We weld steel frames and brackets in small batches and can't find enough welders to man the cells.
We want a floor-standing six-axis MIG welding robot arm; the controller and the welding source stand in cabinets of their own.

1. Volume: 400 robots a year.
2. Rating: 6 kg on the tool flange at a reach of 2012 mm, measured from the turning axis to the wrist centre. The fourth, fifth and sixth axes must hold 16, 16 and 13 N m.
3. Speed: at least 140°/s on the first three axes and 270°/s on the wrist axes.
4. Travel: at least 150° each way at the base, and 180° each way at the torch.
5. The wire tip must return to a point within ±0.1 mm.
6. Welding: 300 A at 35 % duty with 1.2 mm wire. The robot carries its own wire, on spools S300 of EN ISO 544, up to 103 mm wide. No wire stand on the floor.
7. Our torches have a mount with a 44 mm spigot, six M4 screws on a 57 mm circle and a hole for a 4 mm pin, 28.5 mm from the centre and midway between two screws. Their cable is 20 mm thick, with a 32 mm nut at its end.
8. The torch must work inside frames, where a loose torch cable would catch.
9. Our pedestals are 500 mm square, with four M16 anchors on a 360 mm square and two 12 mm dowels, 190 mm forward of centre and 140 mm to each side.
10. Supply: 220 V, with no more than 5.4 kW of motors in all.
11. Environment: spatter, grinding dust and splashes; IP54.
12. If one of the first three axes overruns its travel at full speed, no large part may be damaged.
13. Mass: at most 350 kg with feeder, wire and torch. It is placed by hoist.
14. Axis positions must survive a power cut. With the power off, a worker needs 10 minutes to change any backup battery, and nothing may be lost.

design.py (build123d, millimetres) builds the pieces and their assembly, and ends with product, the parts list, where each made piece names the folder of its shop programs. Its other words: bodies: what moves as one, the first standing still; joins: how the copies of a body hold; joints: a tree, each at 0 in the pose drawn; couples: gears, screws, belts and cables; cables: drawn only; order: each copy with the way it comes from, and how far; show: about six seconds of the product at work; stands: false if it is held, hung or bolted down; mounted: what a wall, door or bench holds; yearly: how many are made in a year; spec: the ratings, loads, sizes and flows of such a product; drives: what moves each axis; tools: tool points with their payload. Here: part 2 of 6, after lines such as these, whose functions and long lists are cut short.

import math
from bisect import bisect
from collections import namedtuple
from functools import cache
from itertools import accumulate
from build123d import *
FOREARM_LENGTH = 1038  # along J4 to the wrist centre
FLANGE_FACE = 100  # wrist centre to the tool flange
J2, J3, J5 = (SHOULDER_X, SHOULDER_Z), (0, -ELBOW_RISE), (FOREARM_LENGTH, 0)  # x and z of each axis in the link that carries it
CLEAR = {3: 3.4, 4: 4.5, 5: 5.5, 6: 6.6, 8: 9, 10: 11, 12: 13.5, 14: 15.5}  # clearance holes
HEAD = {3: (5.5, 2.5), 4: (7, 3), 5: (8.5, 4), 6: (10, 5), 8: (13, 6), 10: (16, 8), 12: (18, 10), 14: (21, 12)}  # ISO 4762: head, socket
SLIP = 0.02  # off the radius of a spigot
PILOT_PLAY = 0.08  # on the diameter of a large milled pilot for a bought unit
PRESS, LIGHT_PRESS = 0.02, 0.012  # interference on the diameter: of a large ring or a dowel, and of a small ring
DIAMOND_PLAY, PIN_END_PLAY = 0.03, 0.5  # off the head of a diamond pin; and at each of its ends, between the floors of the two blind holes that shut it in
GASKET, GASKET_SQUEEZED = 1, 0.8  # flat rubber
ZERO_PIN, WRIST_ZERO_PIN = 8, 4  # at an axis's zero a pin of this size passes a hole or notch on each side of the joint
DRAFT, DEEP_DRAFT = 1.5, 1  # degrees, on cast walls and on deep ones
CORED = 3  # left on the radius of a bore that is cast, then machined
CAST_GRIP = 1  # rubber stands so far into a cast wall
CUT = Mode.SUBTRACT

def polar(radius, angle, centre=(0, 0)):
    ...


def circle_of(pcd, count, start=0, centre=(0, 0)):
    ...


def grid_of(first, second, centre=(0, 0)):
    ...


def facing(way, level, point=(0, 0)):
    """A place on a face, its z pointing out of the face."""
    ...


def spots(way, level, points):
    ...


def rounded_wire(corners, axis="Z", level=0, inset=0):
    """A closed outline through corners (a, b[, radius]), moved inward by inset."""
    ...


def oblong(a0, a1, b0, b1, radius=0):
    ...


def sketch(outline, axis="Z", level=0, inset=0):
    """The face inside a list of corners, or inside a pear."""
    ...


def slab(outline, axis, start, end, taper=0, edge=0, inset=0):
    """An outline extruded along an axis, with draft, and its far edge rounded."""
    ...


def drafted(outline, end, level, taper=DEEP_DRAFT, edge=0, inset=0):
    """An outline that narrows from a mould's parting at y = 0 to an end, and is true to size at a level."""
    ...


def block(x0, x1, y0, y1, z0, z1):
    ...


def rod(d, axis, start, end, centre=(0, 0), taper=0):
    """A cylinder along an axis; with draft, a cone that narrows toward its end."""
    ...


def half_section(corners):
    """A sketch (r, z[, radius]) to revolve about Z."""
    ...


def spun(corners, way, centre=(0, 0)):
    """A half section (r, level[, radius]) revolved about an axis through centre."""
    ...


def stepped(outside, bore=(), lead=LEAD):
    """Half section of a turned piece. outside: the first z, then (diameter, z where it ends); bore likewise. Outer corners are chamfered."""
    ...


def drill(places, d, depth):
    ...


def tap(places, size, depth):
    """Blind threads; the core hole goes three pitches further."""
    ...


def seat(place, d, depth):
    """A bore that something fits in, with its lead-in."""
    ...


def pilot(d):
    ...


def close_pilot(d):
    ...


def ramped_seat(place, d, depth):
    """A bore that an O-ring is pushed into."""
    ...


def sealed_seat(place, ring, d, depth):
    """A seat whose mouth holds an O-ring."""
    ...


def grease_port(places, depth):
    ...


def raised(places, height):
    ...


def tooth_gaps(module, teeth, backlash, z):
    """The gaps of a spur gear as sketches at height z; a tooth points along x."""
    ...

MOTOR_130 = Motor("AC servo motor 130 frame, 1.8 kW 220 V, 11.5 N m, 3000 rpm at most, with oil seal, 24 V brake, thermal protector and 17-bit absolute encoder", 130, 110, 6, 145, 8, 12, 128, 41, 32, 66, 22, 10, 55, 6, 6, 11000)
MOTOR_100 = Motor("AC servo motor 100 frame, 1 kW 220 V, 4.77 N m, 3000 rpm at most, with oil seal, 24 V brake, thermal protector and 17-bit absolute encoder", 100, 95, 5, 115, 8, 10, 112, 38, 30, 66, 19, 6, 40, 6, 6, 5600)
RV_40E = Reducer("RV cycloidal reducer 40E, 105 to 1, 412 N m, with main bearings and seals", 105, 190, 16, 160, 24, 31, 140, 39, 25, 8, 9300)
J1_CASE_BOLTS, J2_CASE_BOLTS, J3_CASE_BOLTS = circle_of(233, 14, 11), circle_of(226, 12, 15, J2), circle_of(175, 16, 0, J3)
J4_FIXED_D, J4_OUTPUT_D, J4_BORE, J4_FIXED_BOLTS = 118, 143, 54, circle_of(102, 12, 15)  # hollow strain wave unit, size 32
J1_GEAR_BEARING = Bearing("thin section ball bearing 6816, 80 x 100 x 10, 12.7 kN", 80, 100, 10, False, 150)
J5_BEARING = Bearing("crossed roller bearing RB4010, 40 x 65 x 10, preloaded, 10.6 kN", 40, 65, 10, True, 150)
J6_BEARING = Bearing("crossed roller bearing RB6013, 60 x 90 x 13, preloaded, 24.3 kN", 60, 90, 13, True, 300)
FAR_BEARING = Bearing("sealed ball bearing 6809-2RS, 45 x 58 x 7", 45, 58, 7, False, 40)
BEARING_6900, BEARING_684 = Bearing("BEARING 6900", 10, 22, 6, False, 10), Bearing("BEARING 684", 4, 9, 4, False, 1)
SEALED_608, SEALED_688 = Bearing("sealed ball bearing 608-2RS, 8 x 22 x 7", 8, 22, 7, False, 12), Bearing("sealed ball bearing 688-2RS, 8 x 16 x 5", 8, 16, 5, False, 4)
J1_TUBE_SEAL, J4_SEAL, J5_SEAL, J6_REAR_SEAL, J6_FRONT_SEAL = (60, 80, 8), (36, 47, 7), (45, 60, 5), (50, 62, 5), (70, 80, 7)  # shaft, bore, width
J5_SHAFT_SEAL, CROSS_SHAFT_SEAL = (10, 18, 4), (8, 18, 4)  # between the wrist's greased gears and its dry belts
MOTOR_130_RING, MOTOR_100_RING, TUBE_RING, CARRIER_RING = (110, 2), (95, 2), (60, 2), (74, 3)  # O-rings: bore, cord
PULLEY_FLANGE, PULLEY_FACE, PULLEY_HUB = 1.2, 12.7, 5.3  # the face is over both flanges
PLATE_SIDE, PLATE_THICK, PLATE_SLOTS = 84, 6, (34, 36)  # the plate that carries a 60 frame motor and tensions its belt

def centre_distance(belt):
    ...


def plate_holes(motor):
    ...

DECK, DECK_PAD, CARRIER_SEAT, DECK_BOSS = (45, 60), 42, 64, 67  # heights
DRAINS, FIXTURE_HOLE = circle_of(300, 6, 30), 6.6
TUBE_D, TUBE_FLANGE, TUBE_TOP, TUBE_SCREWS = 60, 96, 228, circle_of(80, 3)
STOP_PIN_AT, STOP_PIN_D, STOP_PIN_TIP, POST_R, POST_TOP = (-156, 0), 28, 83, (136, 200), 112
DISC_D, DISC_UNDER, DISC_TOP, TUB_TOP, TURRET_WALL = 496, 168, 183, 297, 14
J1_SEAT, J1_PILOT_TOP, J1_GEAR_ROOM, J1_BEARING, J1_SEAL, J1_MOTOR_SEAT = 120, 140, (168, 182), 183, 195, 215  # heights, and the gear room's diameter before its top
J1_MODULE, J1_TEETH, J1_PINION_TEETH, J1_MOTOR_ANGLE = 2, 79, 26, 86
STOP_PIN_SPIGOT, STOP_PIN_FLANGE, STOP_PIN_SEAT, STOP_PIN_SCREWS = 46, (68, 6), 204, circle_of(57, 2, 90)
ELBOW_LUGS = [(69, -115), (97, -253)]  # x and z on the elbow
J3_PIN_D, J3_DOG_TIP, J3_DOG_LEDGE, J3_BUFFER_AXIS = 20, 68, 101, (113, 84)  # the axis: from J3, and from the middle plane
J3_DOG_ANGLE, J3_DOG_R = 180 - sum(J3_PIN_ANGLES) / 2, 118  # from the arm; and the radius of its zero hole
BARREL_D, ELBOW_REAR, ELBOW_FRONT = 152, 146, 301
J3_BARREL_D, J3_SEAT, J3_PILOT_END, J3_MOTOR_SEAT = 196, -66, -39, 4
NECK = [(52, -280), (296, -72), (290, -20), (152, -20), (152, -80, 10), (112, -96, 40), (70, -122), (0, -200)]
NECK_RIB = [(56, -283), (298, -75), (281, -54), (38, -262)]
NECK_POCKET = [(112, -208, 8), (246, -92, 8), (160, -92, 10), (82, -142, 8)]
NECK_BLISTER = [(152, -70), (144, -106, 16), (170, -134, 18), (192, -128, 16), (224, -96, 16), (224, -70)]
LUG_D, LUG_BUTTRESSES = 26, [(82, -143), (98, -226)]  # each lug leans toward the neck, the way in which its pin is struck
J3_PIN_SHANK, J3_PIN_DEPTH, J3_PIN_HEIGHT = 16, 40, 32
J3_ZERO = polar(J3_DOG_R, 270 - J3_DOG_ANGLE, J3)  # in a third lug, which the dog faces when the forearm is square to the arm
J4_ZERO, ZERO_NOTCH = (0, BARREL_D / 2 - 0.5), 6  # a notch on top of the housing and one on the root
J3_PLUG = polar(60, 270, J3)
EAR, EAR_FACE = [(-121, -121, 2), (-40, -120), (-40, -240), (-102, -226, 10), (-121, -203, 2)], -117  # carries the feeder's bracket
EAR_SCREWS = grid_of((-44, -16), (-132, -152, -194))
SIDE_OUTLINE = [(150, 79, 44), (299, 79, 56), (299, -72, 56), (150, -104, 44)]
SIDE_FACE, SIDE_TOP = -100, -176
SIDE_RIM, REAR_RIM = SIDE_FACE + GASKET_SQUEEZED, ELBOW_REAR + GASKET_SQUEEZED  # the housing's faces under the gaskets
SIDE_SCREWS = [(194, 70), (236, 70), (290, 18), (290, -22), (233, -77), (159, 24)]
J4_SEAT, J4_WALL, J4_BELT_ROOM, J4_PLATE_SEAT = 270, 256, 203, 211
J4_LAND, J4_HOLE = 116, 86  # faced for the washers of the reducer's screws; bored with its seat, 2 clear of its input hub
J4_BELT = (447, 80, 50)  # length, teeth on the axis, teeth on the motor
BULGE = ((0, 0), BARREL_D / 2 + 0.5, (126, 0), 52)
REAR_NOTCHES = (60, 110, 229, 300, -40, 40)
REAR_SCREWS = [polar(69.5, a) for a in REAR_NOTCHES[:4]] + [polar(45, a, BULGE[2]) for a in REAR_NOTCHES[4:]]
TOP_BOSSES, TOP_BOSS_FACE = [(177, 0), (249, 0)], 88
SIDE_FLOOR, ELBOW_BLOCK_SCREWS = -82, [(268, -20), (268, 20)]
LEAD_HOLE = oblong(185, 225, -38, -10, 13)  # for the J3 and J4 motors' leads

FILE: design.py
@cache
def elbow_casting(stock=0):
    motor = J4_MOTOR[0]
    with BuildPart() as room:
        add(spun([(0, ELBOW_REAR - 10), (68, ELBOW_REAR - 10), (68, J4_WALL + 1, 6), (J4_LAND / 2, J4_WALL + 1), (J4_LAND / 2, J4_WALL - stock), (J4_HOLE / 2 - CORED, J4_WALL - stock),
                  (J4_HOLE / 2 - CORED, J4_SEAT + 4 + stock), (63, J4_SEAT + 4 + stock), (63, 320), (0, 320)], "X"))
        add(slab(BULGE, "X", ELBOW_REAR - 9, J4_BELT_ROOM, inset=9.5))
        add(slab(SIDE_OUTLINE, "Y", SIDE_FACE - 10, SIDE_FLOOR, DEEP_DRAFT, inset=16.6))
        add(slab(oblong(168, 248, -48, 48, 20), "Y", -90, -30, DEEP_DRAFT, inset=-0.8))
        add(slab(oblong(motor - 31, motor + 31, -28, 28, 27), "X", J4_BELT_ROOM - 5, J4_PLATE_SEAT + 10))
        add(slab(LEAD_HOLE, "Z", -50, -100))
        for point in REAR_SCREWS:
            add(rod(12, "X", ELBOW_REAR - 20, ELBOW_REAR + 22, point), mode=CUT)
        for point in grid_of((-PLATE_SLOTS[0], PLATE_SLOTS[0]), (-PLATE_SLOTS[1], PLATE_SLOTS[1]), J4_MOTOR):
            add(rod(12, "X", J4_PLATE_SEAT - 13, J4_PLATE_SEAT - 1, point), mode=CUT)
    with BuildPart() as part:
        add(spun([(0, REAR_RIM - stock), (BARREL_D / 2, REAR_RIM - stock), (BARREL_D / 2, ELBOW_FRONT, 2), (0, ELBOW_FRONT)], "X"))
        add(slab(BULGE, "X", REAR_RIM - stock, J4_PLATE_SEAT - 2))
        add(slab(oblong(motor - 44, motor + 44, -44, 44, 9), "X", J4_PLATE_SEAT - 14, J4_PLATE_SEAT + stock))
        add(slab(SIDE_OUTLINE, "Y", 0, SIDE_RIM - stock, DEEP_DRAFT, inset=-0.8))
        add(slab(NECK, "Y", 0, -54, DRAFT, 9))
        add(slab(NECK_RIB, "Y", 0, -61, DRAFT, 6))
        add(slab(NECK_BLISTER, "Y", 0, -72, DRAFT, 12, -1.2))
        add(slab(EAR, "Y", 0, -58, DRAFT))
        if not stock:
            split(bisect_by=Plane.YZ.offset(EAR_FACE))
        add(spun([(0, J3_SEAT - stock), (J3_BARREL_D / 2 + stock / 100, J3_SEAT - stock), (J3_BARREL_D / 2 + 1.3, 0), (70, 1), (69.8, J3_MOTOR_SEAT + stock), (0, J3_MOTOR_SEAT + stock)], "Y", J3))
        for point, buttress in zip(ELBOW_LUGS, LUG_BUTTRESSES):
            add(drafted((point, LUG_D / 2, buttress, 6), J3_SEAT - stock, J3_SEAT))
            add(drafted((point, LUG_D / 2 - 0.5, tuple(Vector(*point) + (Vector(*J3) - Vector(*point)).normalized() * 26)[:2], 19), J3_SEAT - stock, J3_SEAT))
        add(drafted((J3_ZERO, 10, polar(J3_BARREL_D / 2 - 4, 270 - J3_DOG_ANGLE, J3), 14), J3_SEAT - stock, J3_SEAT))
        for point in TOP_BOSSES:
            add(spun([(0, 70), (15, 70), (11, TOP_BOSS_FACE, 4), (0, TOP_BOSS_FACE)], "Z", point))
        add(slab(NECK_POCKET, "Y", 1, -45, 3, 4), mode=CUT)
        add(room.part, mode=CUT)
        bore, spigot = RV_40E.body_d / 2 - CORED, MOTOR_100.spigot / 2 - CORED
        add(spun([(0, -80), (bore + 0.5, -80), (bore - 1, J3_PILOT_END + 8, 5), (spigot + 2, -19), (spigot, -17), (spigot - 0.6, 0), (spigot, 20), (0, 20)], "Y", J3), mode=CUT)
    return part.part


def make_elbow_housing():
    with BuildPart() as part:
        add(elbow_casting())
        ramped_seat(facing("-Y", J3_SEAT, J3), close_pilot(RV_40E.body_d), J3_PILOT_END - J3_SEAT)
        tap(spots("-Y", J3_SEAT, J3_CASE_BOLTS), 8, 17)
        for point in ELBOW_LUGS:
            seat(facing("-Y", J3_SEAT, point), J3_PIN_SHANK, J3_PIN_DEPTH + 1)
        tap(spots("-Y", J3_SEAT + J3_PIN_DEPTH + 1, ELBOW_LUGS), 8, 17.5)
        drill([facing("-Y", J3_SEAT, J3_ZERO)], ZERO_PIN, 18)
        drill([facing("+X", ELBOW_FRONT, J4_ZERO)], WRIST_ZERO_PIN, ZERO_NOTCH)
        sealed_seat(facing("+Y", J3_MOTOR_SEAT, J3), MOTOR_100_RING, close_pilot(MOTOR_100.spigot), 26)
        grease_port([facing("+Y", J3_MOTOR_SEAT, J3_PLUG)], 34)
        tap(spots("+Y", J3_MOTOR_SEAT, circle_of(MOTOR_100.pcd, 4, 45, J3)), 8, 17.5)
        tap(spots("-Y", SIDE_RIM, SIDE_SCREWS), 5, 14)
        seat(facing("+X", J4_SEAT + 4), pilot(J4_FIXED_D), 4)
        drill([facing("+X", J4_SEAT)], J4_HOLE, J4_SEAT - J4_WALL)
        drill(spots("+X", J4_SEAT, J4_FIXED_BOLTS), CLEAR[5], J4_SEAT - J4_WALL)
        tap(spots("+X", J4_PLATE_SEAT, plate_holes(J4_MOTOR)), 4, 8.5)
        tap(spots("-X", REAR_RIM, REAR_SCREWS), 5, 14)
        tap(spots("-X", EAR_FACE, EAR_SCREWS), 6, 14)
        tap(spots("+Z", TOP_BOSS_FACE, TOP_BOSSES), 6, 8)
        tap(spots("-Y", SIDE_FLOOR, ELBOW_BLOCK_SCREWS), 4, 8)
    return part.part


COVER_WALL = 4.5
NOTCH, SIDE_NOTCHES = 10, (90, 90, 0, 0, -78, 180)  # room for the screws' heads: its width, and the way in which each is open
SIDE_SCREW_SEAT, SPOUT_AT, SPOUT_WAY, SPOUT_D, SPOUT_BORE = -148, (144, -146, -92), 43, 58, 44
SPOUT, SPOUT_ROOT = Pos(*SPOUT_AT) * Rot(0, -SPOUT_WAY, 0), [(14, 0), (28, 1), (48, 4), (70, 4)]  # it swells into the cover: from the mouth, and by how much
SLEEVE_TILT = Pos(0, -2.5, 0) * Rot(0, 0, 20)  # the spout's grommet turns the sleeve outward, clear of the lower arm over the whole of J3's range
REAR_END, REAR_SCREW_SEAT, TORCH_HOLE = 93, 118, 54
SOCKET_FACE, SOCKETS = -79, [(133, 10), (133, 42)]
GUIDE_SCREWS = circle_of(66, 3, 90)


@cache
def side_cover_casting(stock=0):
    with BuildPart() as room:
        add(slab(SIDE_OUTLINE, "Y", SIDE_FACE, SIDE_TOP + COVER_WALL, 3, 29, COVER_WALL + 1))
        add(slab(SIDE_OUTLINE, "Y", SIDE_FACE, SIDE_FACE + 10, inset=COVER_WALL + 1))
        for point in SIDE_SCREWS:
            add(rod(19, "Y", SIDE_TOP, SIDE_FACE + 11, point), mode=CUT)
    with BuildPart() as part:
        add(slab(SIDE_OUTLINE, "Y", SIDE_FACE, SIDE_TOP, 3, 33))
        if stock:
            add(slab(SIDE_OUTLINE, "Y", SIDE_FACE, SIDE_FACE + stock))
        add(SPOUT * spun([(0, 0), (SPOUT_D / 2, 0, 2), (SPOUT_D / 2, SPOUT_ROOT[0][0]), (0, SPOUT_ROOT[0][0])], "X"))
        add(SPOUT * Solid.make_loft([Wire.make_circle(SPOUT_D / 2 + swell, Plane(facing("+X", x, (swell, 0)))) for x, swell in SPOUT_ROOT]))
        add(room.part, mode=CUT)
        add(SPOUT * spun([(0, -1), (SPOUT_BORE / 2, -1), (SPOUT_BORE / 2, 12), (SPOUT_D / 2 - 6, 14), (SPOUT_D / 2 - 5, 56), (0, 56)], "X"), mode=CUT)
    return part.part


def make_side_cover():
    with BuildPart() as part:
        add(side_cover_casting())
        add([slab((p, NOTCH / 2, polar(16, way, p), NOTCH / 2), "Y", SIDE_SCREW_SEAT, SIDE_TOP) for p, way in zip(SIDE_SCREWS, SIDE_NOTCHES)], mode=CUT)
        drill(spots("-Y", SIDE_SCREW_SEAT, SIDE_SCREWS), CLEAR[5], SIDE_FACE - SIDE_SCREW_SEAT)
    return part.part


@cache
def rear_cover_casting(stock=0):
    with BuildPart() as room:
        add(slab(BULGE, "X", ELBOW_REAR, REAR_END + 6, 2, 16, COVER_WALL + 1))
        add(slab(BULGE, "X", ELBOW_REAR, ELBOW_REAR + 10, inset=COVER_WALL + 1))
        for point in REAR_SCREWS:
            add(rod(19, "X", REAR_END, ELBOW_REAR + 11, point), mode=CUT)
    with BuildPart() as part:
        add(slab(BULGE, "X", ELBOW_REAR, REAR_END, 2, 20))
        if stock:
            add(slab(BULGE, "X", ELBOW_REAR, ELBOW_REAR + stock))
        add(slab([(121, -3, 4), (ELBOW_REAR + stock, -3), (ELBOW_REAR + stock, 55), (121, 55, 4)], "Y", -45, SOCKET_FACE - stock))  # pad for the feeder's sockets
        add(room.part, mode=CUT)
    return part.part


def make_rear_cover():
    with BuildPart() as part:
        add(rear_cover_casting())
        add([slab((p, NOTCH / 2, polar(16, way, p), NOTCH / 2), "X", REAR_SCREW_SEAT, REAR_END) for p, way in zip(REAR_SCREWS, REAR_NOTCHES)], mode=CUT)
        drill(spots("-X", REAR_SCREW_SEAT, REAR_SCREWS), CLEAR[5], ELBOW_REAR - REAR_SCREW_SEAT)
        drill([facing("-X", REAR_END)], TORCH_HOLE, 8)
        drill(spots("-X", REAR_END, GUIDE_SCREWS), 4, 8)
        drill(spots("-Y", SOCKET_FACE, SOCKETS), 12, 32)
    return part.part


# ---------------------------------------------------------------- forearm root (its mould parted at y = 0)
ROOT_REAR, ROOT_SEAT, ROOT_RING, ROOT_INNER, ROOT_FRONT, FOREARM_SEAT = 305, 330, 339, 504, 516, 520
ROOT_SECTION = [(y * a, z * b, r) for y, z, way in ((1, 1, 1), (-1, 1, -1), (-1, -1, 1), (1, -1, -1)) for a, b, r in ((50, 30, 12), (8, 75, 8))[::way]]  # its width
ROOT_BLEND = [(474, -0.3), (488, 2), (498, 7), (504, 14), (507, 23)]  # into the front flange: x, and how far the section swells
ROOT_BOLTS = [polar(67, side + turn * a) for side in (0, 180) for turn in (-1, 1) for a in (43, 62)]
FOREARM_BOLTS, FOREARM_PILOT = circle_of(74, 8, 22.5), 60
ROOT_SPIGOT = FOREARM_PILOT - 2 * PILOT_PLAY
FOREARM_DOWEL, FOREARM_DOWEL_D = polar(37, 270), 5  # clocks the forearm
ROOT_BORE, SPOT_D, SPOT_DEPTH = 54, 14, 1.5  # spot faces for the forearm's screws
ROOT_COLLAR = 1, 2.5  # the stock that is left round the wall where the rear ring is faced for its nuts: width, height
HATCH, HATCH_FACE, HATCH_SCREWS = oblong(346, 494, -37, 37, 30), -60, grid_of((376, 456), (-29, 29))


@cache
def root_casting(stock=0):
    r = BARREL_D / 2
    ring = lambda left: spun([(0, ROOT_REAR), (r, ROOT_REAR), (r, ROOT_RING + left), (50, ROOT_RING + 1.5 * left), (0, ROOT_RING + 1.5 * left)], "X")
    with BuildPart() as part:
        add(ring(stock))
        if not stock:
            add(ring(ROOT_COLLAR[1]) & slab(ROOT_SECTION, "X", ROOT_RING - 2, ROOT_INNER, inset=-ROOT_COLLAR[0]))
        add(slab(ROOT_SECTION, "X", ROOT_RING - 2, ROOT_FRONT - 4))
        add(Solid.make_loft([rounded_wire(ROOT_SECTION, "X", x, -swell) for x, swell in ROOT_BLEND]) & rod(BARREL_D - 1, "X", ROOT_RING, ROOT_FRONT))
        add(spun([(0, ROOT_INNER + 2), (r, ROOT_INNER + 2, 2), (r, ROOT_FRONT), (55, ROOT_FRONT), (55, FOREARM_SEAT + (4 + stock) * bool(stock)), (0, FOREARM_SEAT + (4 + stock) * bool(stock))], "X"))
        add(drafted(HATCH, HATCH_FACE - stock, HATCH_FACE))
        add(slab(ROOT_SECTION, "X", ROOT_SEAT - 5, ROOT_INNER - SPOT_DEPTH, inset=5.5) - [rod(14, "Y", -70, -42, p) for p in HATCH_SCREWS], mode=CUT)
        add(rod(J4_OUTPUT_D - 2 * CORED, "X", ROOT_REAR - 1, ROOT_SEAT - stock), mode=CUT)
        add(rod(ROOT_BORE, "X", ROOT_INNER - 5, FOREARM_SEAT + 10), mode=CUT)
        add(slab(HATCH, "Y", HATCH_FACE - 5, -35, DEEP_DRAFT, inset=15.8), mode=CUT)
    return part.part


def make_forearm_root():
    with BuildPart() as part:
        add(root_casting())
        add(spun(stepped([FOREARM_SEAT - 2, (ROOT_SPIGOT, FOREARM_SEAT + 4)], [FOREARM_SEAT - 2, (ROOT_BORE, FOREARM_SEAT + 4)], 0.3), "X"))
        seat(facing("-X", ROOT_REAR), pilot(J4_OUTPUT_D), ROOT_SEAT - ROOT_REAR)
        drill(spots("+X", ROOT_RING, ROOT_BOLTS), CLEAR[5], ROOT_RING - ROOT_SEAT)
        drill(spots("+X", FOREARM_SEAT, FOREARM_BOLTS), CLEAR[6], FOREARM_SEAT - ROOT_INNER)
        drill(spots("-X", ROOT_INNER - SPOT_DEPTH, FOREARM_BOLTS), SPOT_D, SPOT_DEPTH)
        drill([facing("+X", FOREARM_SEAT, FOREARM_DOWEL)], FOREARM_DOWEL_D - PRESS, 7)
        drill([facing("-X", ROOT_REAR, J4_ZERO)], WRIST_ZERO_PIN, ZERO_NOTCH)
        tap(spots("-Y", HATCH_FACE, HATCH_SCREWS), 4, 10)
    return part.part


# ---------------------------------------------------------------- forearm (its mould parted at y = 0
CHEEK_R, CHEEK_SLOPE, RIM, CHEEK_WALL = 57, 13, 100, 7
CHEEK = [(529, 125, 54), (750, 125, 400), (*polar(CHEEK_R * math.sqrt(2), 45 - CHEEK_SLOPE, J5), CHEEK_R - 1), (*polar(CHEEK_R * math.sqrt(2), -45 - CHEEK_SLOPE, J5), CHEEK_R - 1),
         (712, 17, 170), (606, -14, 90), (529, -14, 26)]
CHEEK_SCREWS = [(541, 93), (651, 118), (792, 108), (903, 83), (1005, 59), polar(50, -CHEEK_SLOPE, J5), (984, -39), (871, -13), (732, 18), (614, -4), (536, 24)]
NEAR_CHEEK, FAR_CHEEK, MOTOR_ROOM_END, MOTOR_PAD = -58, 82, 747, 85
FORK_GAP = [(755, NEAR_CHEEK, 25), (1130, NEAR_CHEEK), (1130, FAR_CHEEK), (945, FAR_CHEEK, 30), (915, 64, 30), (755, 64, 25)]
NEAR_POCKET = [(520, -120), (520, -83), (760, -83, 8), (776, -67, 8), (1130, -67), (1130, -120)]
FAR_POCKET = [(520, 120), (520, 83), (760, 83, 8), (772, 72, 8), (912, 72, 20), (942, 90, 20), (1130, 90), (1130, 120)]
J5_BOSS, J5_BEARING_Y, J5_HOUSING_SEAT, J5_HOUSING_SCREWS = -36, -43, -71.5, circle_of(77, 6, 30)
J5_HOUSING_D, J5_HOUSING_ROOM = 86, 88  # its flange, and the room milled for it down past a boss of the cover
FAR_BEARING_Y, FAR_BOSS = 84, 92
FAR_SEAT, J5_SEAL_Y, J5_SEAL_LIP = FAR_BEARING.outside + SLIP / 2, -37.5, 58.6  # the far seat is bored through the near one, and its bearing floats
J5_ZERO_ANGLE, J5_ZERO_R = 19, 61.5  # a notch in a nub on the far cheek, and a hole in the wrist
BARREL_BLEND = [(539, 75.6, 75.5), (552, 74, 60), (570, 73, 43), (592, 72, 27), (618, 71, 12)]  # it flattens into the arch: x, half width, depth
BARREL_RECESS = oblong(526, 536, -56, -28, 2)
J5_BELT, J5_BELT_ANGLE, J6_BELT, J6_BELT_ANGLE = (801, 30, 30), 169, (1026, 72, 20), 171.2
CROWN_HEIGHT, CROWN_WIDTH, CROWN_WALL = 20.5, 38, 4.5  # the covers rise from their edge in a quarter ellipse
CHANNEL_ROOF = [(546, 24), (600, 24), (680, 31.5), (790, 31.5)]  # the torch cable follows the arch, under the motors
CHANNEL_HALF, CHANNEL_FLOOR, CHANNEL_SEAL_X, CHANNEL_SEAL_T = 28, -29, 569, 8
TORCH_CABLE_D, TORCH_TUBE = 20, (36, 33)  # the tube keeps it apart from the wrist motors' leads, and passes its crimped ends and its nut of 32: outside, bore
TORCH_TUBE_SEAT = TORCH_TUBE[0] - 1  # in the rubber clamp and the channel seal, which grip it
COVER_SCREW_SEAT = 7
COVER_BOSS_D, MOTOR_PAD_D = 12.2, 9.5  # slim, so that the walls feed them
WEB, WEB_HOLES = (76, 83), grid_of((552, 644, 735), (68,))  # between the motors' room and the belts: its faces, and holes that bolt it to the fixture


def channel(half, floor, wall):
    return Solid.make_loft([rounded_wire(oblong(-half, half, floor, roof + wall, 20), "X", x - wall) for x, roof in CHANNEL_ROOF], True)


def motor_window(motor):
    return oblong(motor[0] - 34, motor[0] + 34, motor[1] - 32, motor[1] + 32, 10)

@cache
def forearm_casting(stock=0):
    with BuildPart() as pockets:
        for side, floor in ((-1, NEAR_POCKET), (1, FAR_POCKET)):
            walls = Solid.make_loft([rounded_wire(CHEEK, "Y", side * y, CHEEK_WALL - 1 + (RIM - y) * math.tan(math.radians(DRAFT))) for y in (60, RIM + 5)], True)
            add(slab(floor, "Z", -80, 140) & walls)
        for side, motor in ((-1, J5_MOTOR), (1, J6_MOTOR)):
            add([rod(COVER_BOSS_D, "Y", side * 66, side * 116, point, DRAFT) for point in CHEEK_SCREWS], mode=CUT)
            add([rod(MOTOR_PAD_D, "Y", side * (WEB[1] - 1), side * (MOTOR_PAD + stock), point, DRAFT) for point in plate_holes(motor)], mode=CUT)
            add(slab(motor_window(motor), "Y", side * 70, side * 95))
        add(block(520, MOTOR_ROOM_END, -WEB[0], WEB[0], -80, 140) & slab(CHEEK, "Y", -RIM, RIM, inset=CHEEK_WALL - 1))
        add(channel(34, -90, 5), mode=CUT)
        add(rod(96, "X", 510, 545), mode=CUT)
        add(rod(J5_HOUSING_ROOM, "Y", -60, J5_HOUSING_SEAT - stock, J5, DRAFT), mode=CUT)
        add(rod(72, "Y", 85, FAR_BOSS + stock, J5, DRAFT), mode=CUT)
    with BuildPart() as part:
        for side in (-1, 1):
            loft([sketch(CHEEK, "Y", side * y, (y - RIM) * math.tan(math.radians(1))) for y in (0, RIM + stock)], ruled=True)
        add(spun([(0, FOREARM_SEAT - stock), (BARREL_D / 2, FOREARM_SEAT - stock), (BARREL_D / 2, BARREL_BLEND[0][0]), (0, BARREL_BLEND[0][0])], "X"))
        add(Solid.make_loft([Wire([Edge.make_ellipse(half, deep, Plane.YZ.offset(x))]) for x, half, deep in BARREL_BLEND]))
        add(slab(BARREL_RECESS, "Y", -20, -90) - rod(BARREL_D - 6, "X", FOREARM_SEAT, 545), mode=CUT)
        add(slab(FORK_GAP, "Z", -100, 150), mode=CUT)
        add(spun([(0, J5_BOSS), (38, J5_BOSS, 2), (38, NEAR_CHEEK - 2), (0, NEAR_CHEEK - 2)], "Y", J5))
        add(spun([(0, 95), (11, 95), (8, 104, 3), (0, 104)], "Z", (861, -79)))  # mounting boss on the cheek
        add(spun([(0, 14), (12, 14), (9, -3, 3), (0, -3)], "Z", (760, -79)))  # and one under it
        add(rod(14, "Y", FAR_CHEEK, FAR_BOSS, polar(J5_ZERO_R - 6.5, J5_ZERO_ANGLE, J5), DRAFT))
        add(pockets.part, mode=CUT)
        add(rod(FOREARM_PILOT - 2 * CORED, "X", 505, 549), mode=CUT)
        add(channel(CHANNEL_HALF, CHANNEL_FLOOR, 0), mode=CUT)
        add(slab(oblong(543, 565, -16, 16, 4), "Z", 0, 50), mode=CUT)  # the wrist motors' leads rise here
        add(rod(FAR_BEARING.outside - 2 * CORED, "Y", -110, 110, J5), mode=CUT)
        add(rod(J5_BEARING.outside - 2 * CORED, "Y", -110, J5_BEARING_Y - CORED, J5), mode=CUT)
    return part.part


def make_forearm():
    with BuildPart() as part:
        add(forearm_casting())
        seat(facing("-X", FOREARM_SEAT), FOREARM_PILOT, 6)
        tap(spots("-X", FOREARM_SEAT, FOREARM_BOLTS), 6, 16)
        drill([facing("-X", FOREARM_SEAT, FOREARM_DOWEL)], FOREARM_DOWEL_D, 7)
        for way, side, motor in (("-Y", -1, J5_MOTOR), ("+Y", 1, J6_MOTOR)):
            tap(spots(way, side * RIM, CHEEK_SCREWS), 4, 10)
            drill(spots(way, side * MOTOR_PAD, plate_holes(motor)), 4, MOTOR_PAD - WEB[0])  # M4, tapped through
            drill(spots(way, side * WEB[1], WEB_HOLES), FIXTURE_HOLE, WEB[1] - WEB[0])
        drill([facing("-Y", -RIM, J5)], J5_HOUSING_ROOM, RIM + J5_HOUSING_SEAT)
        seat(facing("-Y", J5_HOUSING_SEAT, J5), J5_BEARING.outside, J5_BEARING_Y - J5_HOUSING_SEAT)
        seat(facing("-Y", J5_BEARING_Y, J5), J5_SEAL[1], J5_SEAL_Y - J5_BEARING_Y)
        drill([facing("-Y", J5_SEAL_Y, J5)], J5_SEAL_LIP, J5_BOSS - J5_SEAL_Y + 1)
        tap([Pos(FOREARM_LENGTH, 0, 0) * p for p in spots("-Y", J5_HOUSING_SEAT, J5_HOUSING_SCREWS)], 4, 7.5)
        seat(facing("+Y", FAR_BOSS, J5), FAR_SEAT, FAR_BOSS - FAR_CHEEK + 1)
        drill([facing("+Y", FAR_BOSS, polar(J5_ZERO_R, J5_ZERO_ANGLE, J5))], WRIST_ZERO_PIN, FAR_BOSS - FAR_CHEEK)
    return part.part


def crown(side, height, inset, stock):
    """side: -1 near, 1 far. The rim lies on y = 0."""
    arc = [polar(1, angle) for angle in range(8, 89, 10)]
    (c0, s0), (c1, s1) = arc[0], arc[-1]
    with BuildPart() as part:
        loft([sketch(CHEEK, "Y", side * height * (s - s0) / (s1 - s0), inset + (CROWN_WIDTH - inset) * (c0 - c) / (c0 - c1)) for c, s in arc])
        if stock:
            extrude(sketch(CHEEK, "Y", 0, inset), amount=stock, dir=(0, -side, 0))
    return part.part


def forearm_cover_room(side, core_print=0):
    with BuildPart() as part:
        add(crown(side, CROWN_HEIGHT - CROWN_WALL, CHEEK_WALL - 1, core_print))
        add([rod(15, "Y", side * 25, -side * 25, point) for point in CHEEK_SCREWS], mode=CUT)
    return part.part


def forearm_cover(side):
    way = "+Y" if side > 0 else "-Y"
    with BuildPart() as part:
        add(crown(side, CROWN_HEIGHT, 0, 0))
        add(forearm_cover_room(side), mode=CUT)
        drill(spots(way, side * 25, CHEEK_SCREWS), 8, 25 - COVER_SCREW_SEAT)
        drill(spots(way, side * COVER_SCREW_SEAT, CHEEK_SCREWS), CLEAR[4], COVER_SCREW_SEAT)
    return part.part


def make_near_cover():
    return forearm_cover(-1)


def make_far_cover():
    return forearm_cover(1)


def gasket(outline, width, screws, size, boss):
    """A rim of flat rubber, widened round each screw."""
    with BuildPart() as part:
        with BuildSketch():
            add(sketch(outline))
            add(sketch(outline, inset=width), mode=CUT)
            with Locations(*screws):
                Circle(boss / 2)
                Circle(CLEAR[size] / 2, mode=CUT)
        extrude(amount=GASKET, dir=(0, 0, 1))
    return part.part


def make_cover_gasket():
    return gasket(CHEEK, CHEEK_WALL - 1, CHEEK_SCREWS, 4, 11)


def make_side_gasket():
    return gasket(SIDE_OUTLINE, 10, SIDE_SCREWS, 5, 13)


def make_rear_gasket():
    return gasket(BULGE, 8, REAR_SCREWS, 5, 13)


def make_root_gasket():
    return gasket(HATCH, 15, HATCH_SCREWS, 4, 10)


def make_channel_seal():
    """Shuts the arm's inside off from spatter and dust where the torch cable's tube ends."""
    with BuildPart() as part:
        add(slab(oblong(-CHANNEL_HALF, CHANNEL_HALF, CHANNEL_FLOOR, CHANNEL_ROOF[0][1], 20), "Z", 0, CHANNEL_SEAL_T, inset=-CAST_GRIP))
        Hole(TORCH_TUBE_SEAT / 2)
    return part.part


# ---------------------------------------------------------------- wrist housing (x along J6, its mould parted at its face
WRIST_BACK, WRIST_FACE = 40, 92
WRIST_OUTLINE = [(-56, -30, 10), (-22, -63, 24), (42, -63, 24), (83.5, -27, 14), (83.5, 27, 14), (42, 63, 24), (-22, 63, 24), (-56, 30, 10)]
WRIST_LOBES, WRIST_LOBE, WRIST_LOBE_BACK = [(-31, -46), (-31, 46)], 13, 58  # rounded bosses on its near corners: places, radius, rear end
NEAR_EAR, NEAR_EAR_INNER, FAR_EAR, TOWER_TOP = -34, -23, 78, -26
J6_MODULE, J6_TEETH, J6_PINION_TEETH = 1, 80, 17
J6_OFFSET = (J6_MODULE * (J6_TEETH + J6_PINION_TEETH) / 2, 0)  # the pinion's axis
TOWER = oblong(21, 81.6, -29, 29, 9)
J6_SEAL_X, J6_GEAR_ROOM, J6_BEARING_X, J6_RETAINER_X = 43, (84, 50), 65, 82
BEVEL_ROOM, BEVEL_FLOOR, PINION_ROOM = 46, 20, (20, 64)
PINION_BEARINGS, PINION_SHOULDER, CARTRIDGE_END = (BEVEL_FLOOR, 36, 42), 48, 49.5  # two bearings share the load next to the teeth
RETAINER_D, RETAINER_SCREWS = 107, circle_of(98, 8, 22.5)
TOWER_SCREWS = grid_of((-19.5, 19.5), (-20, 20), J6_OFFSET)
ECCENTRIC, CARTRIDGE_D = 0.4, 27  # the pinion's bearings sit in an eccentric cartridge, which is turned until its teeth have no play
CARTRIDGE_AXIS = (J6_OFFSET[0], ECCENTRIC)
KEEPER_PCD = 35
KEEPER_SCREWS = circle_of(KEEPER_PCD, 2, 90, CARTRIDGE_AXIS)
J6_PLUGS, PLUG_SEAT_D = [facing("+Z", 61.5, (61, 0)), facing("+Z", 27.5, (0, J6_OFFSET[0]))], 10  # grease in at the ring gear, out at the bevel pair
J6_ZERO = polar(58.5, 90)  # at J6's zero a gauge bridges this hole and the flange's dowel
J5_HUB_SCREWS, TRUNNION_SCREWS, TRUNNION_PILOT = circle_of(29, 6, 30), circle_of(35, 4, 45), 26
J5_HUB_PILOT, J5_DOWELS, J5_DOWEL_D, J5_DOWEL_DEPTH = 1.5, circle_of(29, 2), 5, 8.5
# The pilot centres the hub, and its dowels only clock it: they stand in slots that point at the axis
J5_SLOT_WIDTH, J5_SLOT_PLAY = J5_DOWEL_D + 0.03, 0.4
J5_SLOTS = [((x - J5_SLOT_PLAY, z), J5_SLOT_WIDTH / 2, (x + J5_SLOT_PLAY, z), J5_SLOT_WIDTH / 2) for x, z in J5_DOWELS]
ANVIL_HOLE, ANVIL_HOLE_D = (J6_OFFSET[0] + 1, 0), 5  # a pin through it backs the pinion while its bevel gear goes on; the retainer then covers it


@cache
def wrist_casting(stock=0):
    with BuildPart() as part:
        add(slab(WRIST_OUTLINE, "X", WRIST_FACE, WRIST_BACK, DRAFT, 7))
        if stock:
            add(slab(WRIST_OUTLINE, "X", WRIST_FACE, WRIST_FACE + stock, DRAFT))
        add([spun([(0, WRIST_LOBE_BACK), (WRIST_LOBE - 0.8, WRIST_LOBE_BACK, 8), (WRIST_LOBE, WRIST_FACE), *([(WRIST_LOBE - 0.1, WRIST_FACE + stock)] if stock else []), (0, WRIST_FACE + stock)], "X", at) for at in WRIST_LOBES])
        add(slab(TOWER, "X", WRIST_BACK + 12, TOWER_TOP - stock, DEEP_DRAFT))
        if not stock:
            add(block(-40, WRIST_FACE + 5, FAR_EAR, 90, -70, 70), mode=CUT)
        ear = [(-30, NEAR_EAR_INNER - 0.7), (WRIST_BACK + 3, NEAR_EAR_INNER + 0.6), (WRIST_BACK + 3, NEAR_EAR - 1.5 * stock), (-30, NEAR_EAR - stock)]
        add(slab([(-27, -26, 24), (WRIST_BACK + 3, -36), (WRIST_BACK + 3, 36), (-27, 26, 24)], "Y", 0, -50) & slab(ear, "Z", -40, 40))
        add(spun([(0, WRIST_BACK - 1), (22.5, WRIST_BACK - 1), (22.5, 52), (38, 56), (39, WRIST_FACE + 5), (0, WRIST_FACE + 5)], "X"), mode=CUT)
        mouth = spun([(0, WRIST_BACK - 1), (27, WRIST_BACK - 1), (22.4, WRIST_BACK + 1.2, 2), (22, J6_SEAL_X + 1), (0, J6_SEAL_X + 1)], "X")
        add(mouth & block(30, 50, -20, 20, -30, 30), mode=CUT)  # eased where the torch cable bends over it
        add(rod(BEVEL_ROOM - 2 * CORED + 1, "X", TOWER_TOP - 5, BEVEL_FLOOR - CORED, J6_OFFSET, DRAFT), mode=CUT)
    return part.part


def make_wrist_housing():
    with BuildPart() as part:
        add(wrist_casting())
        seat(facing("+X", WRIST_FACE), RETAINER_D + 0.5, WRIST_FACE - J6_RETAINER_X)
        seat(facing("+X", J6_RETAINER_X), J6_BEARING.outside, J6_RETAINER_X - J6_BEARING_X)
        drill([facing("+X", J6_BEARING_X)], J6_GEAR_ROOM[0], J6_BEARING_X - J6_GEAR_ROOM[1])
        seat(facing("+X", J6_GEAR_ROOM[1]), J6_REAR_SEAL[1], J6_GEAR_ROOM[1] - J6_SEAL_X)
        tap(spots("+X", J6_RETAINER_X, RETAINER_SCREWS), 3, 7.5)
        drill([facing("+X", WRIST_FACE, J6_ZERO)], WRIST_ZERO_PIN, 6)
        drill([facing("-X", TOWER_TOP, J6_OFFSET)], BEVEL_ROOM, BEVEL_FLOOR - TOWER_TOP)
        seat(facing("-X", BEVEL_FLOOR, CARTRIDGE_AXIS), CARTRIDGE_D, CARTRIDGE_END + 1 - BEVEL_FLOOR)
        drill([facing("-X", BEVEL_FLOOR, J6_OFFSET)], PINION_ROOM[0], PINION_ROOM[1] - BEVEL_FLOOR)
        drill([facing("+X", J6_RETAINER_X, ANVIL_HOLE)], ANVIL_HOLE_D, J6_RETAINER_X - PINION_ROOM[1])
        tap(spots("-X", BEVEL_FLOOR, KEEPER_SCREWS), 4, 9)
        tap(spots("-X", TOWER_TOP, TOWER_SCREWS), 3, 7)
        seat(facing("+Y", FAR_EAR), TRUNNION_PILOT, 16)
        tap(spots("+Y", FAR_EAR, TRUNNION_SCREWS), 3, 5.5)
        seat(facing("-Y", NEAR_EAR), J5_BEARING.bore, J5_HUB_PILOT)
        drill(spots("-Y", NEAR_EAR, J5_HUB_SCREWS), 4, NEAR_EAR_INNER + 1 - NEAR_EAR)
        add([slab(slot, "Y", NEAR_EAR, NEAR_EAR + J5_DOWEL_DEPTH) for slot in J5_SLOTS], mode=CUT)
        drill([facing("+Y", FAR_EAR, polar(J5_ZERO_R, J5_ZERO_ANGLE))], WRIST_ZERO_PIN, 8)
        drill(raised(J6_PLUGS, 3), PLUG_SEAT_D, 3)
        drill(J6_PLUGS[1:], 5, 8)
        tap(J6_PLUGS[:1], 5, 8)
        drill(J6_PLUGS[:1], 4.2, 22)
    return part.part


J4_MOTOR = (centre_distance(J4_BELT), 0)
J5_MOTOR, J6_MOTOR = polar(centre_distance(J5_BELT), J5_BELT_ANGLE, J5), polar(centre_distance(J6_BELT), J6_BELT_ANGLE, J5)


# ---------------------------------------------------------------- turned pieces and gears, each about its own z
BACKLASH = 0.04  # times the module, on each gear of J1's first stage
J6_BACKLASH = 0.01  # on each gear of J6's two pairs, as they are set: 2.4 minutes of arc at the flange, 0.04 at the wire. The spur pair is lapped after hardening
CABLE_TUBE = stepped([DECK_PAD - 6, (TUBE_FLANGE, DECK_PAD), (TUBE_D - 2 * SLIP, TUBE_TOP)], [DECK_PAD - 6, (TUBE_D - 8, TUBE_TOP)], 1)
TUBE_GUARD = stepped([TUBE_TOP - 11.5, (TUBE_D + 16, TUBE_TOP + 10)], [TUBE_TOP - 11.5, (TUBE_D - 0.12, TUBE_TOP), (TUBE_D - 10, TUBE_TOP + 10)], 2)  # keeps the leads off the steel, and spatter off the seal
STOP_PIN = stepped([STOP_PIN_TIP, (STOP_PIN_D, DISC_UNDER), (STOP_PIN_SPIGOT - 0.1, STOP_PIN_SEAT), (STOP_PIN_FLANGE[0], STOP_PIN_SEAT + STOP_PIN_FLANGE[1])], lead=1)
STOP_PIN_ROOT = STOP_PIN.index((STOP_PIN_D / 2, DISC_UNDER))
STOP_PIN[STOP_PIN_ROOT:STOP_PIN_ROOT + 1] = [(STOP_PIN_D / 2, DISC_UNDER - 4), (STOP_PIN_D / 2 + 2, DISC_UNDER)]  # eased, so that it bends without a notch
J3_PIN_SCREW_SEAT = J3_PIN_HEIGHT - 8
J3_PIN = stepped([-J3_PIN_DEPTH, (J3_PIN_SHANK - 2 * SLIP, 0), (J3_PIN_D, J3_PIN_HEIGHT)], [-J3_PIN_DEPTH, (CLEAR[8], J3_PIN_SCREW_SEAT), (14, J3_PIN_HEIGHT)])
CENTRE_GEAR_FACE, CENTRE_GEAR_PILOT, CENTRE_GEAR_SCREWS = (161, 174), 72, circle_of(114, 6)
CENTRE_GEAR = stepped([CENTRE_GEAR_FACE[0], (J1_MODULE * (J1_TEETH + 2), CENTRE_GEAR_FACE[1]), (86, J1_BEARING), (J1_GEAR_BEARING.bore + LIGHT_PRESS, J1_BEARING + 9.5)], [CENTRE_GEAR_FACE[0], (CENTRE_GEAR_PILOT, J1_BEARING + 9.5)])
J1_PINION_FACE, KEYWAY_TOP = (35, MOTOR_130.shaft_end + 0.5), MOTOR_130.shaft / 2 + 2.8  # DIN 6885 keyway for a 22 shaft
J1_PINION = stepped([MOTOR_130.shoulder, (40, J1_PINION_FACE[0]), (J1_MODULE * (J1_PINION_TEETH + 2), J1_PINION_FACE[1])], [MOTOR_130.shoulder, (MOTOR_130.shaft, J1_PINION_FACE[1])])
J4_BELT_X, J4_INPUT_FACE, J4_SHAFT_D, J4_SHAFT_SCREWS, J4_PULLEY_HUB = 192.35, 250, 60, circle_of(74, 6, 30), 8
J4_SHAFT = stepped([176, (J4_SHAFT_D - SLIP, J4_BELT_X + PULLEY_FACE / 2), (65, J4_INPUT_FACE - 7), (82, J4_INPUT_FACE), (J4_SHAFT_D - 2 * SLIP, J4_INPUT_FACE + 2)], [176, (J4_BORE, J4_INPUT_FACE + 2)])
LINER_SCREWS, LINER_END, LINER_BORE = circle_of(66, 4, 45), 170, 48
LINER = stepped([LINER_END, (J4_BORE - 2, ROOT_SEAT), (78, ROOT_SEAT + 5)], [LINER_END, (LINER_BORE, ROOT_SEAT + 5)], 0.8)
J4_SEAL_X, TORCH_TUBE_X = REAR_END + 1, (REAR_END - 3, CHANNEL_SEAL_X + CHANNEL_SEAL_T + 3)
CABLE_GUIDE = stepped([REAR_END - 4, (78, REAR_END), (TORCH_HOLE - 0.2, REAR_END + 8)], [REAR_END - 4, (TORCH_TUBE[0] + 2, J4_SEAL_X), (J4_SEAL[1], REAR_END + 8)], 0.8)
CUP_FACE, CUP_SEAT, CUP_SPLINE, CUP_HUB = 56, 77.5, 6.5, 4.5  # cup set of size 17: output face, seat and width of the circular spline, input hub
WAVE_TOP = CUP_SEAT + CUP_SPLINE - 0.3
CUP_OD, CUP_PITCH_D, CUP_BOSS, CUP_BORE, CUP_SCREWS, CUP_BOSS_SCREWS = 60, 43.2, 27.2, 11, circle_of(54, 12), circle_of(19, 6)
J5_RING = -J5_BEARING_Y, -J5_BEARING_Y + J5_BEARING.width
J5_HUB_SEAT, J5_CAP_TOP, J5_CAP_BEARING, J5_PILOT_BEARING, BELT_Y, SHAFT_END = 45, 90, 89.5, 52, 103.35, 115
J5_HUB_FOOT = -NEAR_EAR - J5_HUB_PILOT
J5_HUB = stepped([J5_HUB_FOOT, (J5_BEARING.bore - SLIP, J5_RING[1]), (46, CUP_FACE), (CUP_BORE - SLIP, CUP_FACE + 3)], [J5_HUB_FOOT, (7, J5_PILOT_BEARING), (BEARING_684.outside - LIGHT_PRESS, CUP_FACE + 3)], 0.3)
J5_SPACER = stepped([-NEAR_EAR, (J5_SEAL[0], J5_RING[0])], [-NEAR_EAR, (J5_BEARING.bore + 2 * SLIP, J5_RING[0])])
J5_HOUSING = stepped([J5_RING[1], (J5_BEARING.outside - 2 * SLIP, -J5_HOUSING_SEAT), (J5_HOUSING_D, CUP_SEAT), (66, CUP_SEAT + 3)], [J5_RING[1], (58, CUP_FACE + 2), (46, CUP_SEAT), (CUP_OD, CUP_SEAT + 3)])
J5_CAP_SEAL, J5_CAP_FLOOR, J5_PLUG = J5_CAP_BEARING - 0.5, CUP_SEAT + CUP_SPLINE + 0.8, polar(19, 15)
J5_CAP = stepped([CUP_SEAT + 3.5, (66, J5_CAP_TOP), (27, J5_CAP_BEARING + 6.5)],
                 [CUP_SEAT + 3.5, (CUP_OD, CUP_SEAT + CUP_SPLINE), (45, J5_CAP_FLOOR), (J5_SHAFT_SEAL[1], J5_CAP_SEAL), (SEALED_688.outside - LIGHT_PRESS, J5_CAP_BEARING + SEALED_688.width), (13, J5_CAP_BEARING + 6.5)], 0.3)
SHAFT_D, D_FLAT = 8, 1  # the wrist's shafts; the depth of the flat that drives a D bore
J5_SHAFT = stepped([J5_PILOT_BEARING, (BEARING_684.bore - 0.01, CUP_FACE + 0.2), (5.2, CUP_FACE + 1), (SHAFT_D - 0.01, WAVE_TOP), (J5_SHAFT_SEAL[0], J5_CAP_BEARING), (SHAFT_D - 0.01, SHAFT_END)], lead=0.3)
J5_SHAFT_FLATS = [(CUP_FACE + 1, WAVE_TOP - 0.5), (J5_CAP_BEARING + 6.5, SHAFT_END)]
TRUNNION_BEARINGS, TRUNNION_END, TRUNNION_SCREW_SEAT = (76, 88), 95, 85.5
TRUNNION_SEAL = TRUNNION_BEARINGS[1] - CROSS_SHAFT_SEAL[2] - 0.2
TRUNNION = stepped([FAR_EAR - 4, (TRUNNION_PILOT - 2 * SLIP, FAR_EAR), (FAR_BEARING.bore + LIGHT_PRESS, FAR_BEARING_Y + FAR_BEARING.width), (FAR_BEARING.bore + 4, TRUNNION_END)],
                   [FAR_EAR - 4, (SEALED_608.outside - LIGHT_PRESS, TRUNNION_BEARINGS[0] + SEALED_608.width), (16, TRUNNION_SEAL), (CROSS_SHAFT_SEAL[1], TRUNNION_BEARINGS[1]), (SEALED_608.outside - LIGHT_PRESS, TRUNNION_END)], 0.3)
CROSS_SHAFT_START = 64
CROSS_SHAFT = stepped([CROSS_SHAFT_START, (SHAFT_D - 0.01, SHAFT_END)], lead=0.3)
CROSS_SHAFT_FLATS = [(CROSS_SHAFT_START, TRUNNION_BEARINGS[0] - 0.5), (TRUNNION_END + 1, SHAFT_END)]
J6_PINION_FACE, J6_PINION_END, J6_PINION_D = (51, 63), 9.5, BEARING_6900.bore - 0.01
J6_PINION = stepped([J6_PINION_END, (J6_PINION_D, PINION_SHOULDER), (13, J6_PINION_FACE[0]), (J6_MODULE * (J6_PINION_TEETH + 2), J6_PINION_FACE[1])], lead=0.3)
CARTRIDGE_FLANGE, CARTRIDGE_TURN = (44, BEVEL_FLOOR - 2.5), 20  # diameter and face; its slots let it turn so far each way, which moves the pinion by 0.14
CARTRIDGE = stepped([CARTRIDGE_FLANGE[1], (CARTRIDGE_FLANGE[0], BEVEL_FLOOR), (CARTRIDGE_D - SLIP, CARTRIDGE_END)], lead=0.3)
CARTRIDGE_BORE, CARTRIDGE_SHOULDER = BEARING_6900.outside - LIGHT_PRESS, 19
J6_BORE, RING_GEAR_FACE, J6_RING_END = 44, (52, 62), J6_BEARING_X + J6_BEARING.width
RING_GEAR_END, RING_GEAR_SEAT = J6_RING_END + 3, J6_RING_END + 9  # its hub stays soft, and takes the flange's screws
RING_GEAR_SCREWS = [polar(26.5, side + turn * a) for side in (0, 180) for turn in (-1, 1) for a in (20, 40)]
RING_GEAR = stepped([J6_SEAL_X + 1, (J6_REAR_SEAL[0], RING_GEAR_FACE[0]), (J6_MODULE * (J6_TEETH + 2), RING_GEAR_FACE[1]), (68, J6_BEARING_X), (J6_BEARING.bore - SLIP, RING_GEAR_END)], [J6_SEAL_X + 1, (J6_BORE, RING_GEAR_END)], 0.3)
TOOL_SCREWS, TOOL_DOWEL, TOOL_SPIGOT = circle_of(57, 6), polar(28.5, 90), 3  # a hollow wrist's flange: its bore centres the torch, and the dowel clocks it
TOOL_DOWEL_D, TOOL_DOWEL_SHANK, TOOL_DOWEL_HEAD = 4, 7, 6.5
TOOL_FLANGE = stepped([J6_RING_END, (J6_FRONT_SEAL[0], FLANGE_FACE)], [J6_RING_END, (J6_BEARING.bore, RING_GEAR_END), (J6_BORE, FLANGE_FACE)])
RETAINER_SEAT = WRIST_FACE - 4
RETAINER = stepped([J6_RING_END, (J6_BEARING.outside - 2 * SLIP, J6_RETAINER_X), (RETAINER_D, WRIST_FACE)], [J6_RING_END, (J6_FRONT_SEAL[1], WRIST_FACE - 1.5), (73, WRIST_FACE)], 0.4)


def cut_teeth(module, teeth, face, backlash):
    extrude(tooth_gaps(module, teeth, backlash, face[0] - 0.5), amount=face[1] - face[0] + 1, dir=(0, 0, 1), mode=CUT)


def cut_flats(d, flats):
    add([block(d / 2 - D_FLAT, d / 2 + 0.5, -d, d, *span) for span in flats], mode=CUT)


def sink(way, top, floor, points, size, depth):
    """Counterbored holes for cap screws, whose heads bear on floor."""
    drill(spots(way, top, points), HEAD[size][0] + 0.7, abs(top - floor))
    drill(spots(way, floor, points), CLEAR[size], depth)


def make_cable_tube():
    with BuildPart() as part:
        revolve(half_section(CABLE_TUBE), Axis.Z)
        drill(spots("+Z", DECK_PAD, TUBE_SCREWS), CLEAR[5], 6)
    return part.part


def make_tube_guard():
    with BuildPart() as part:
        revolve(half_section(TUBE_GUARD), Axis.Z)
    return part.part


def make_stop_pin():
    with BuildPart() as part:
        revolve(half_section(STOP_PIN), Axis.Z)
        drill(spots("+Z", STOP_PIN_SEAT + STOP_PIN_FLANGE[1], STOP_PIN_SCREWS), CLEAR[5], STOP_PIN_FLANGE[1])
    return part.part


def make_j3_stop_pin():
    with BuildPart() as part:
        revolve(half_section(J3_PIN), Axis.Z)
    return part.part


def make_centre_gear():
    with BuildPart() as part:
        revolve(half_section(CENTRE_GEAR), Axis.Z)
        cut_teeth(J1_MODULE, J1_TEETH, CENTRE_GEAR_FACE, BACKLASH * J1_MODULE)
        drill(spots("+Z", CENTRE_GEAR_FACE[1], CENTRE_GEAR_SCREWS), CLEAR[6], CENTRE_GEAR_FACE[1] - CENTRE_GEAR_FACE[0])
    return part.part


def make_j1_pinion():
    with BuildPart() as part:
        revolve(half_section(J1_PINION), Axis.Z)
        cut_teeth(J1_MODULE, J1_PINION_TEETH, J1_PINION_FACE, BACKLASH * J1_MODULE)
        add(block(0, KEYWAY_TOP, -MOTOR_130.key / 2, MOTOR_130.key / 2, 0, 60), mode=CUT)
    return part.part


J4_SHAFT_FLATS = [(176, J4_BELT_X - PULLEY_FACE / 2)]


def make_j4_shaft():
    with BuildPart() as part:
        revolve(half_section(J4_SHAFT), Axis.Z)
        drill(spots("+Z", J4_INPUT_FACE, J4_SHAFT_SCREWS), CLEAR[4], 7)
        cut_flats(J4_SHAFT_D, J4_SHAFT_FLATS)
    return part.part


def make_j4_liner():
    with BuildPart() as part:
        revolve(half_section(LINER), Axis.Z)
        drill(spots("+Z", ROOT_SEAT + 5, LINER_SCREWS), CLEAR[4], 5)
    return part.part


def make_cable_guide():
    with BuildPart() as part:
        revolve(half_section(CABLE_GUIDE), Axis.Z)
        drill(spots("+Z", REAR_END, GUIDE_SCREWS), CLEAR[4], 4)
    return part.part


def make_torch_tube():
    with BuildPart() as part:
        revolve(half_section(oblong(TORCH_TUBE[1] / 2, TORCH_TUBE[0] / 2, *TORCH_TUBE_X)), Axis.Z)
    return part.part


def make_j5_hub():
    with BuildPart() as part:
        revolve(half_section(J5_HUB), Axis.Z)
        sink("+Z", CUP_FACE, J5_HUB_SEAT, J5_HUB_SCREWS, 4, 13)
        tap(spots("+Z", CUP_FACE, CUP_BOSS_SCREWS), 5, 8)
        drill(spots("-Z", J5_HUB_FOOT, J5_DOWELS), J5_DOWEL_D - PRESS, 7)
    return part.part


def make_j5_spacer():
    with BuildPart() as part:
        revolve(half_section(J5_SPACER), Axis.Z)
    return part.part


def make_j5_housing():
    with BuildPart() as part:
        revolve(half_section(J5_HOUSING), Axis.Z)
        drill(spots("+Z", CUP_SEAT, J5_HOUSING_SCREWS), CLEAR[4], CUP_SEAT + J5_HOUSING_SEAT)
        tap(spots("+Z", CUP_SEAT, CUP_SCREWS), 3, 9)
    return part.part


def make_j5_cap():
    with BuildPart() as part:
        revolve(half_section(J5_CAP), Axis.Z)
        drill(spots("+Z", J5_CAP_TOP, CUP_SCREWS), CLEAR[3], J5_CAP_TOP - CUP_SEAT - CUP_SPLINE)
        drill([facing("+Z", J5_CAP_TOP, J5_PLUG)], 5, J5_CAP_TOP - J5_CAP_FLOOR)
    return part.part


def make_j5_shaft():
    with BuildPart() as part:
        revolve(half_section(J5_SHAFT), Axis.Z)
        cut_flats(SHAFT_D, J5_SHAFT_FLATS)
    return part.part


def make_trunnion():
    with BuildPart() as part:
        revolve(half_section(TRUNNION), Axis.Z)
        sink("+Z", TRUNNION_END, TRUNNION_SCREW_SEAT, TRUNNION_SCREWS, 3, TRUNNION_SCREW_SEAT - FAR_EAR)
    return part.part


def make_cross_shaft():
    with BuildPart() as part:
        revolve(half_section(CROSS_SHAFT), Axis.Z)
        cut_flats(SHAFT_D, CROSS_SHAFT_FLATS)
    return part.part


J6_PINION_FLATS = [(J6_PINION_END, BEVEL_FLOOR - 0.5)]


def make_j6_pinion():
    with BuildPart() as part:
        revolve(half_section(J6_PINION), Axis.Z)
        cut_teeth(J6_MODULE, J6_PINION_TEETH, J6_PINION_FACE, J6_BACKLASH)
        cut_flats(BEARING_6900.bore, J6_PINION_FLATS)
        tap([facing("-Z", J6_PINION_END)], 5, 12)
    return part.part


def make_pinion_cartridge():
    face, bore = CARTRIDGE_FLANGE[1], (0, -ECCENTRIC)
    with BuildPart() as part:
        revolve(half_section(CARTRIDGE), Axis.Z)
        seat(facing("-Z", face, bore), CARTRIDGE_BORE, PINION_SHOULDER - face)
        drill([facing("-Z", PINION_SHOULDER, bore)], CARTRIDGE_SHOULDER, CARTRIDGE_END - PINION_SHOULDER)
        with BuildSketch(Plane.XY.offset(face)):
            for angle in (90, 270):
                SlotArc(Edge.make_three_point_arc(*(polar(KEEPER_PCD / 2, angle + k * CARTRIDGE_TURN) for k in (-1, 0, 1))), CLEAR[4])
        extrude(amount=BEVEL_FLOOR - face, mode=CUT)
    return part.part

def make_ring_gear():
    with BuildPart() as part:
        revolve(half_section(RING_GEAR), Axis.Z)
        cut_teeth(J6_MODULE, J6_TEETH, RING_GEAR_FACE, J6_BACKLASH)
        tap(spots("+Z", RING_GEAR_END, RING_GEAR_SCREWS), 3, 7.5)
    return part.part


def make_tool_flange():
    with BuildPart() as part:
        revolve(half_section(TOOL_FLANGE), Axis.Z)
        sink("+Z", FLANGE_FACE, RING_GEAR_SEAT, RING_GEAR_SCREWS, 3, RING_GEAR_SEAT - RING_GEAR_END)
        tap(spots("+Z", FLANGE_FACE, TOOL_SCREWS), 4, 10)
        drill([facing("+Z", FLANGE_FACE, TOOL_DOWEL)], TOOL_DOWEL_D - PRESS, TOOL_DOWEL_SHANK + PIN_END_PLAY)
    return part.part


def make_j6_retainer():
    with BuildPart() as part:
        revolve(half_section(RETAINER), Axis.Z)
        sink("+Z", WRIST_FACE, RETAINER_SEAT, RETAINER_SCREWS, 3, RETAINER_SEAT - J6_RETAINER_X)
    return part.part


# ---------------------------------------------------------------- plates, brackets and clamps, each flat on its own z = 0
CONNECTOR_PLATE, PLATE_T = oblong(-108, 108, 14, 152, 6), 5
HEAVY_CONNECTORS, HEAVY_CUTOUT, HEAVY_SCREWS = [(-66, 83), (-8, 83)], (35, 86), grid_of((-16, 16), (-51.5, 51.5))  # cut-out and holes of a size 16B housing
WELD_SOCKET, GAS_SOCKETS = (44, 112), [(78, 126), (78, 102)]
EARTH_STUDS = [(-37, 133), (24, 133)]  # for the earth contact of the power connector, and of the signal connector
BOARD_AT, BOARD_SIZE, BOARD_T, BOARD_HOLES, BOARD_SPACER = (56, 56), (66, 64), 1.6, grid_of((-29, 29), (-28, 28)), 14  # its parts face the plate
CELL_AT, CELL_PEGS = (-26, -9), [(2.75, 6), (49.25, -6)]  # holder for one AA cell
CELL_HATCH = (BOARD_AT[0], BOARD_AT[1] - CELL_AT[1])  # the cell is changed from outside, through a window
CELL_WINDOW, CELL_COVER, CELL_COVER_SCREWS = oblong(-30, 30, -11, 11, 3), oblong(-37, 37, -23, 23, 5), grid_of((-18, 18), (-17, 17))
GLAND_AT, AIR_OUTLET_AT = (-68, 268), (-31, 266)
TURRET_BLOCK_AT, TURRET_BLOCK_SCREWS = (-4, 237), [(-44, 0), (44, 0)]
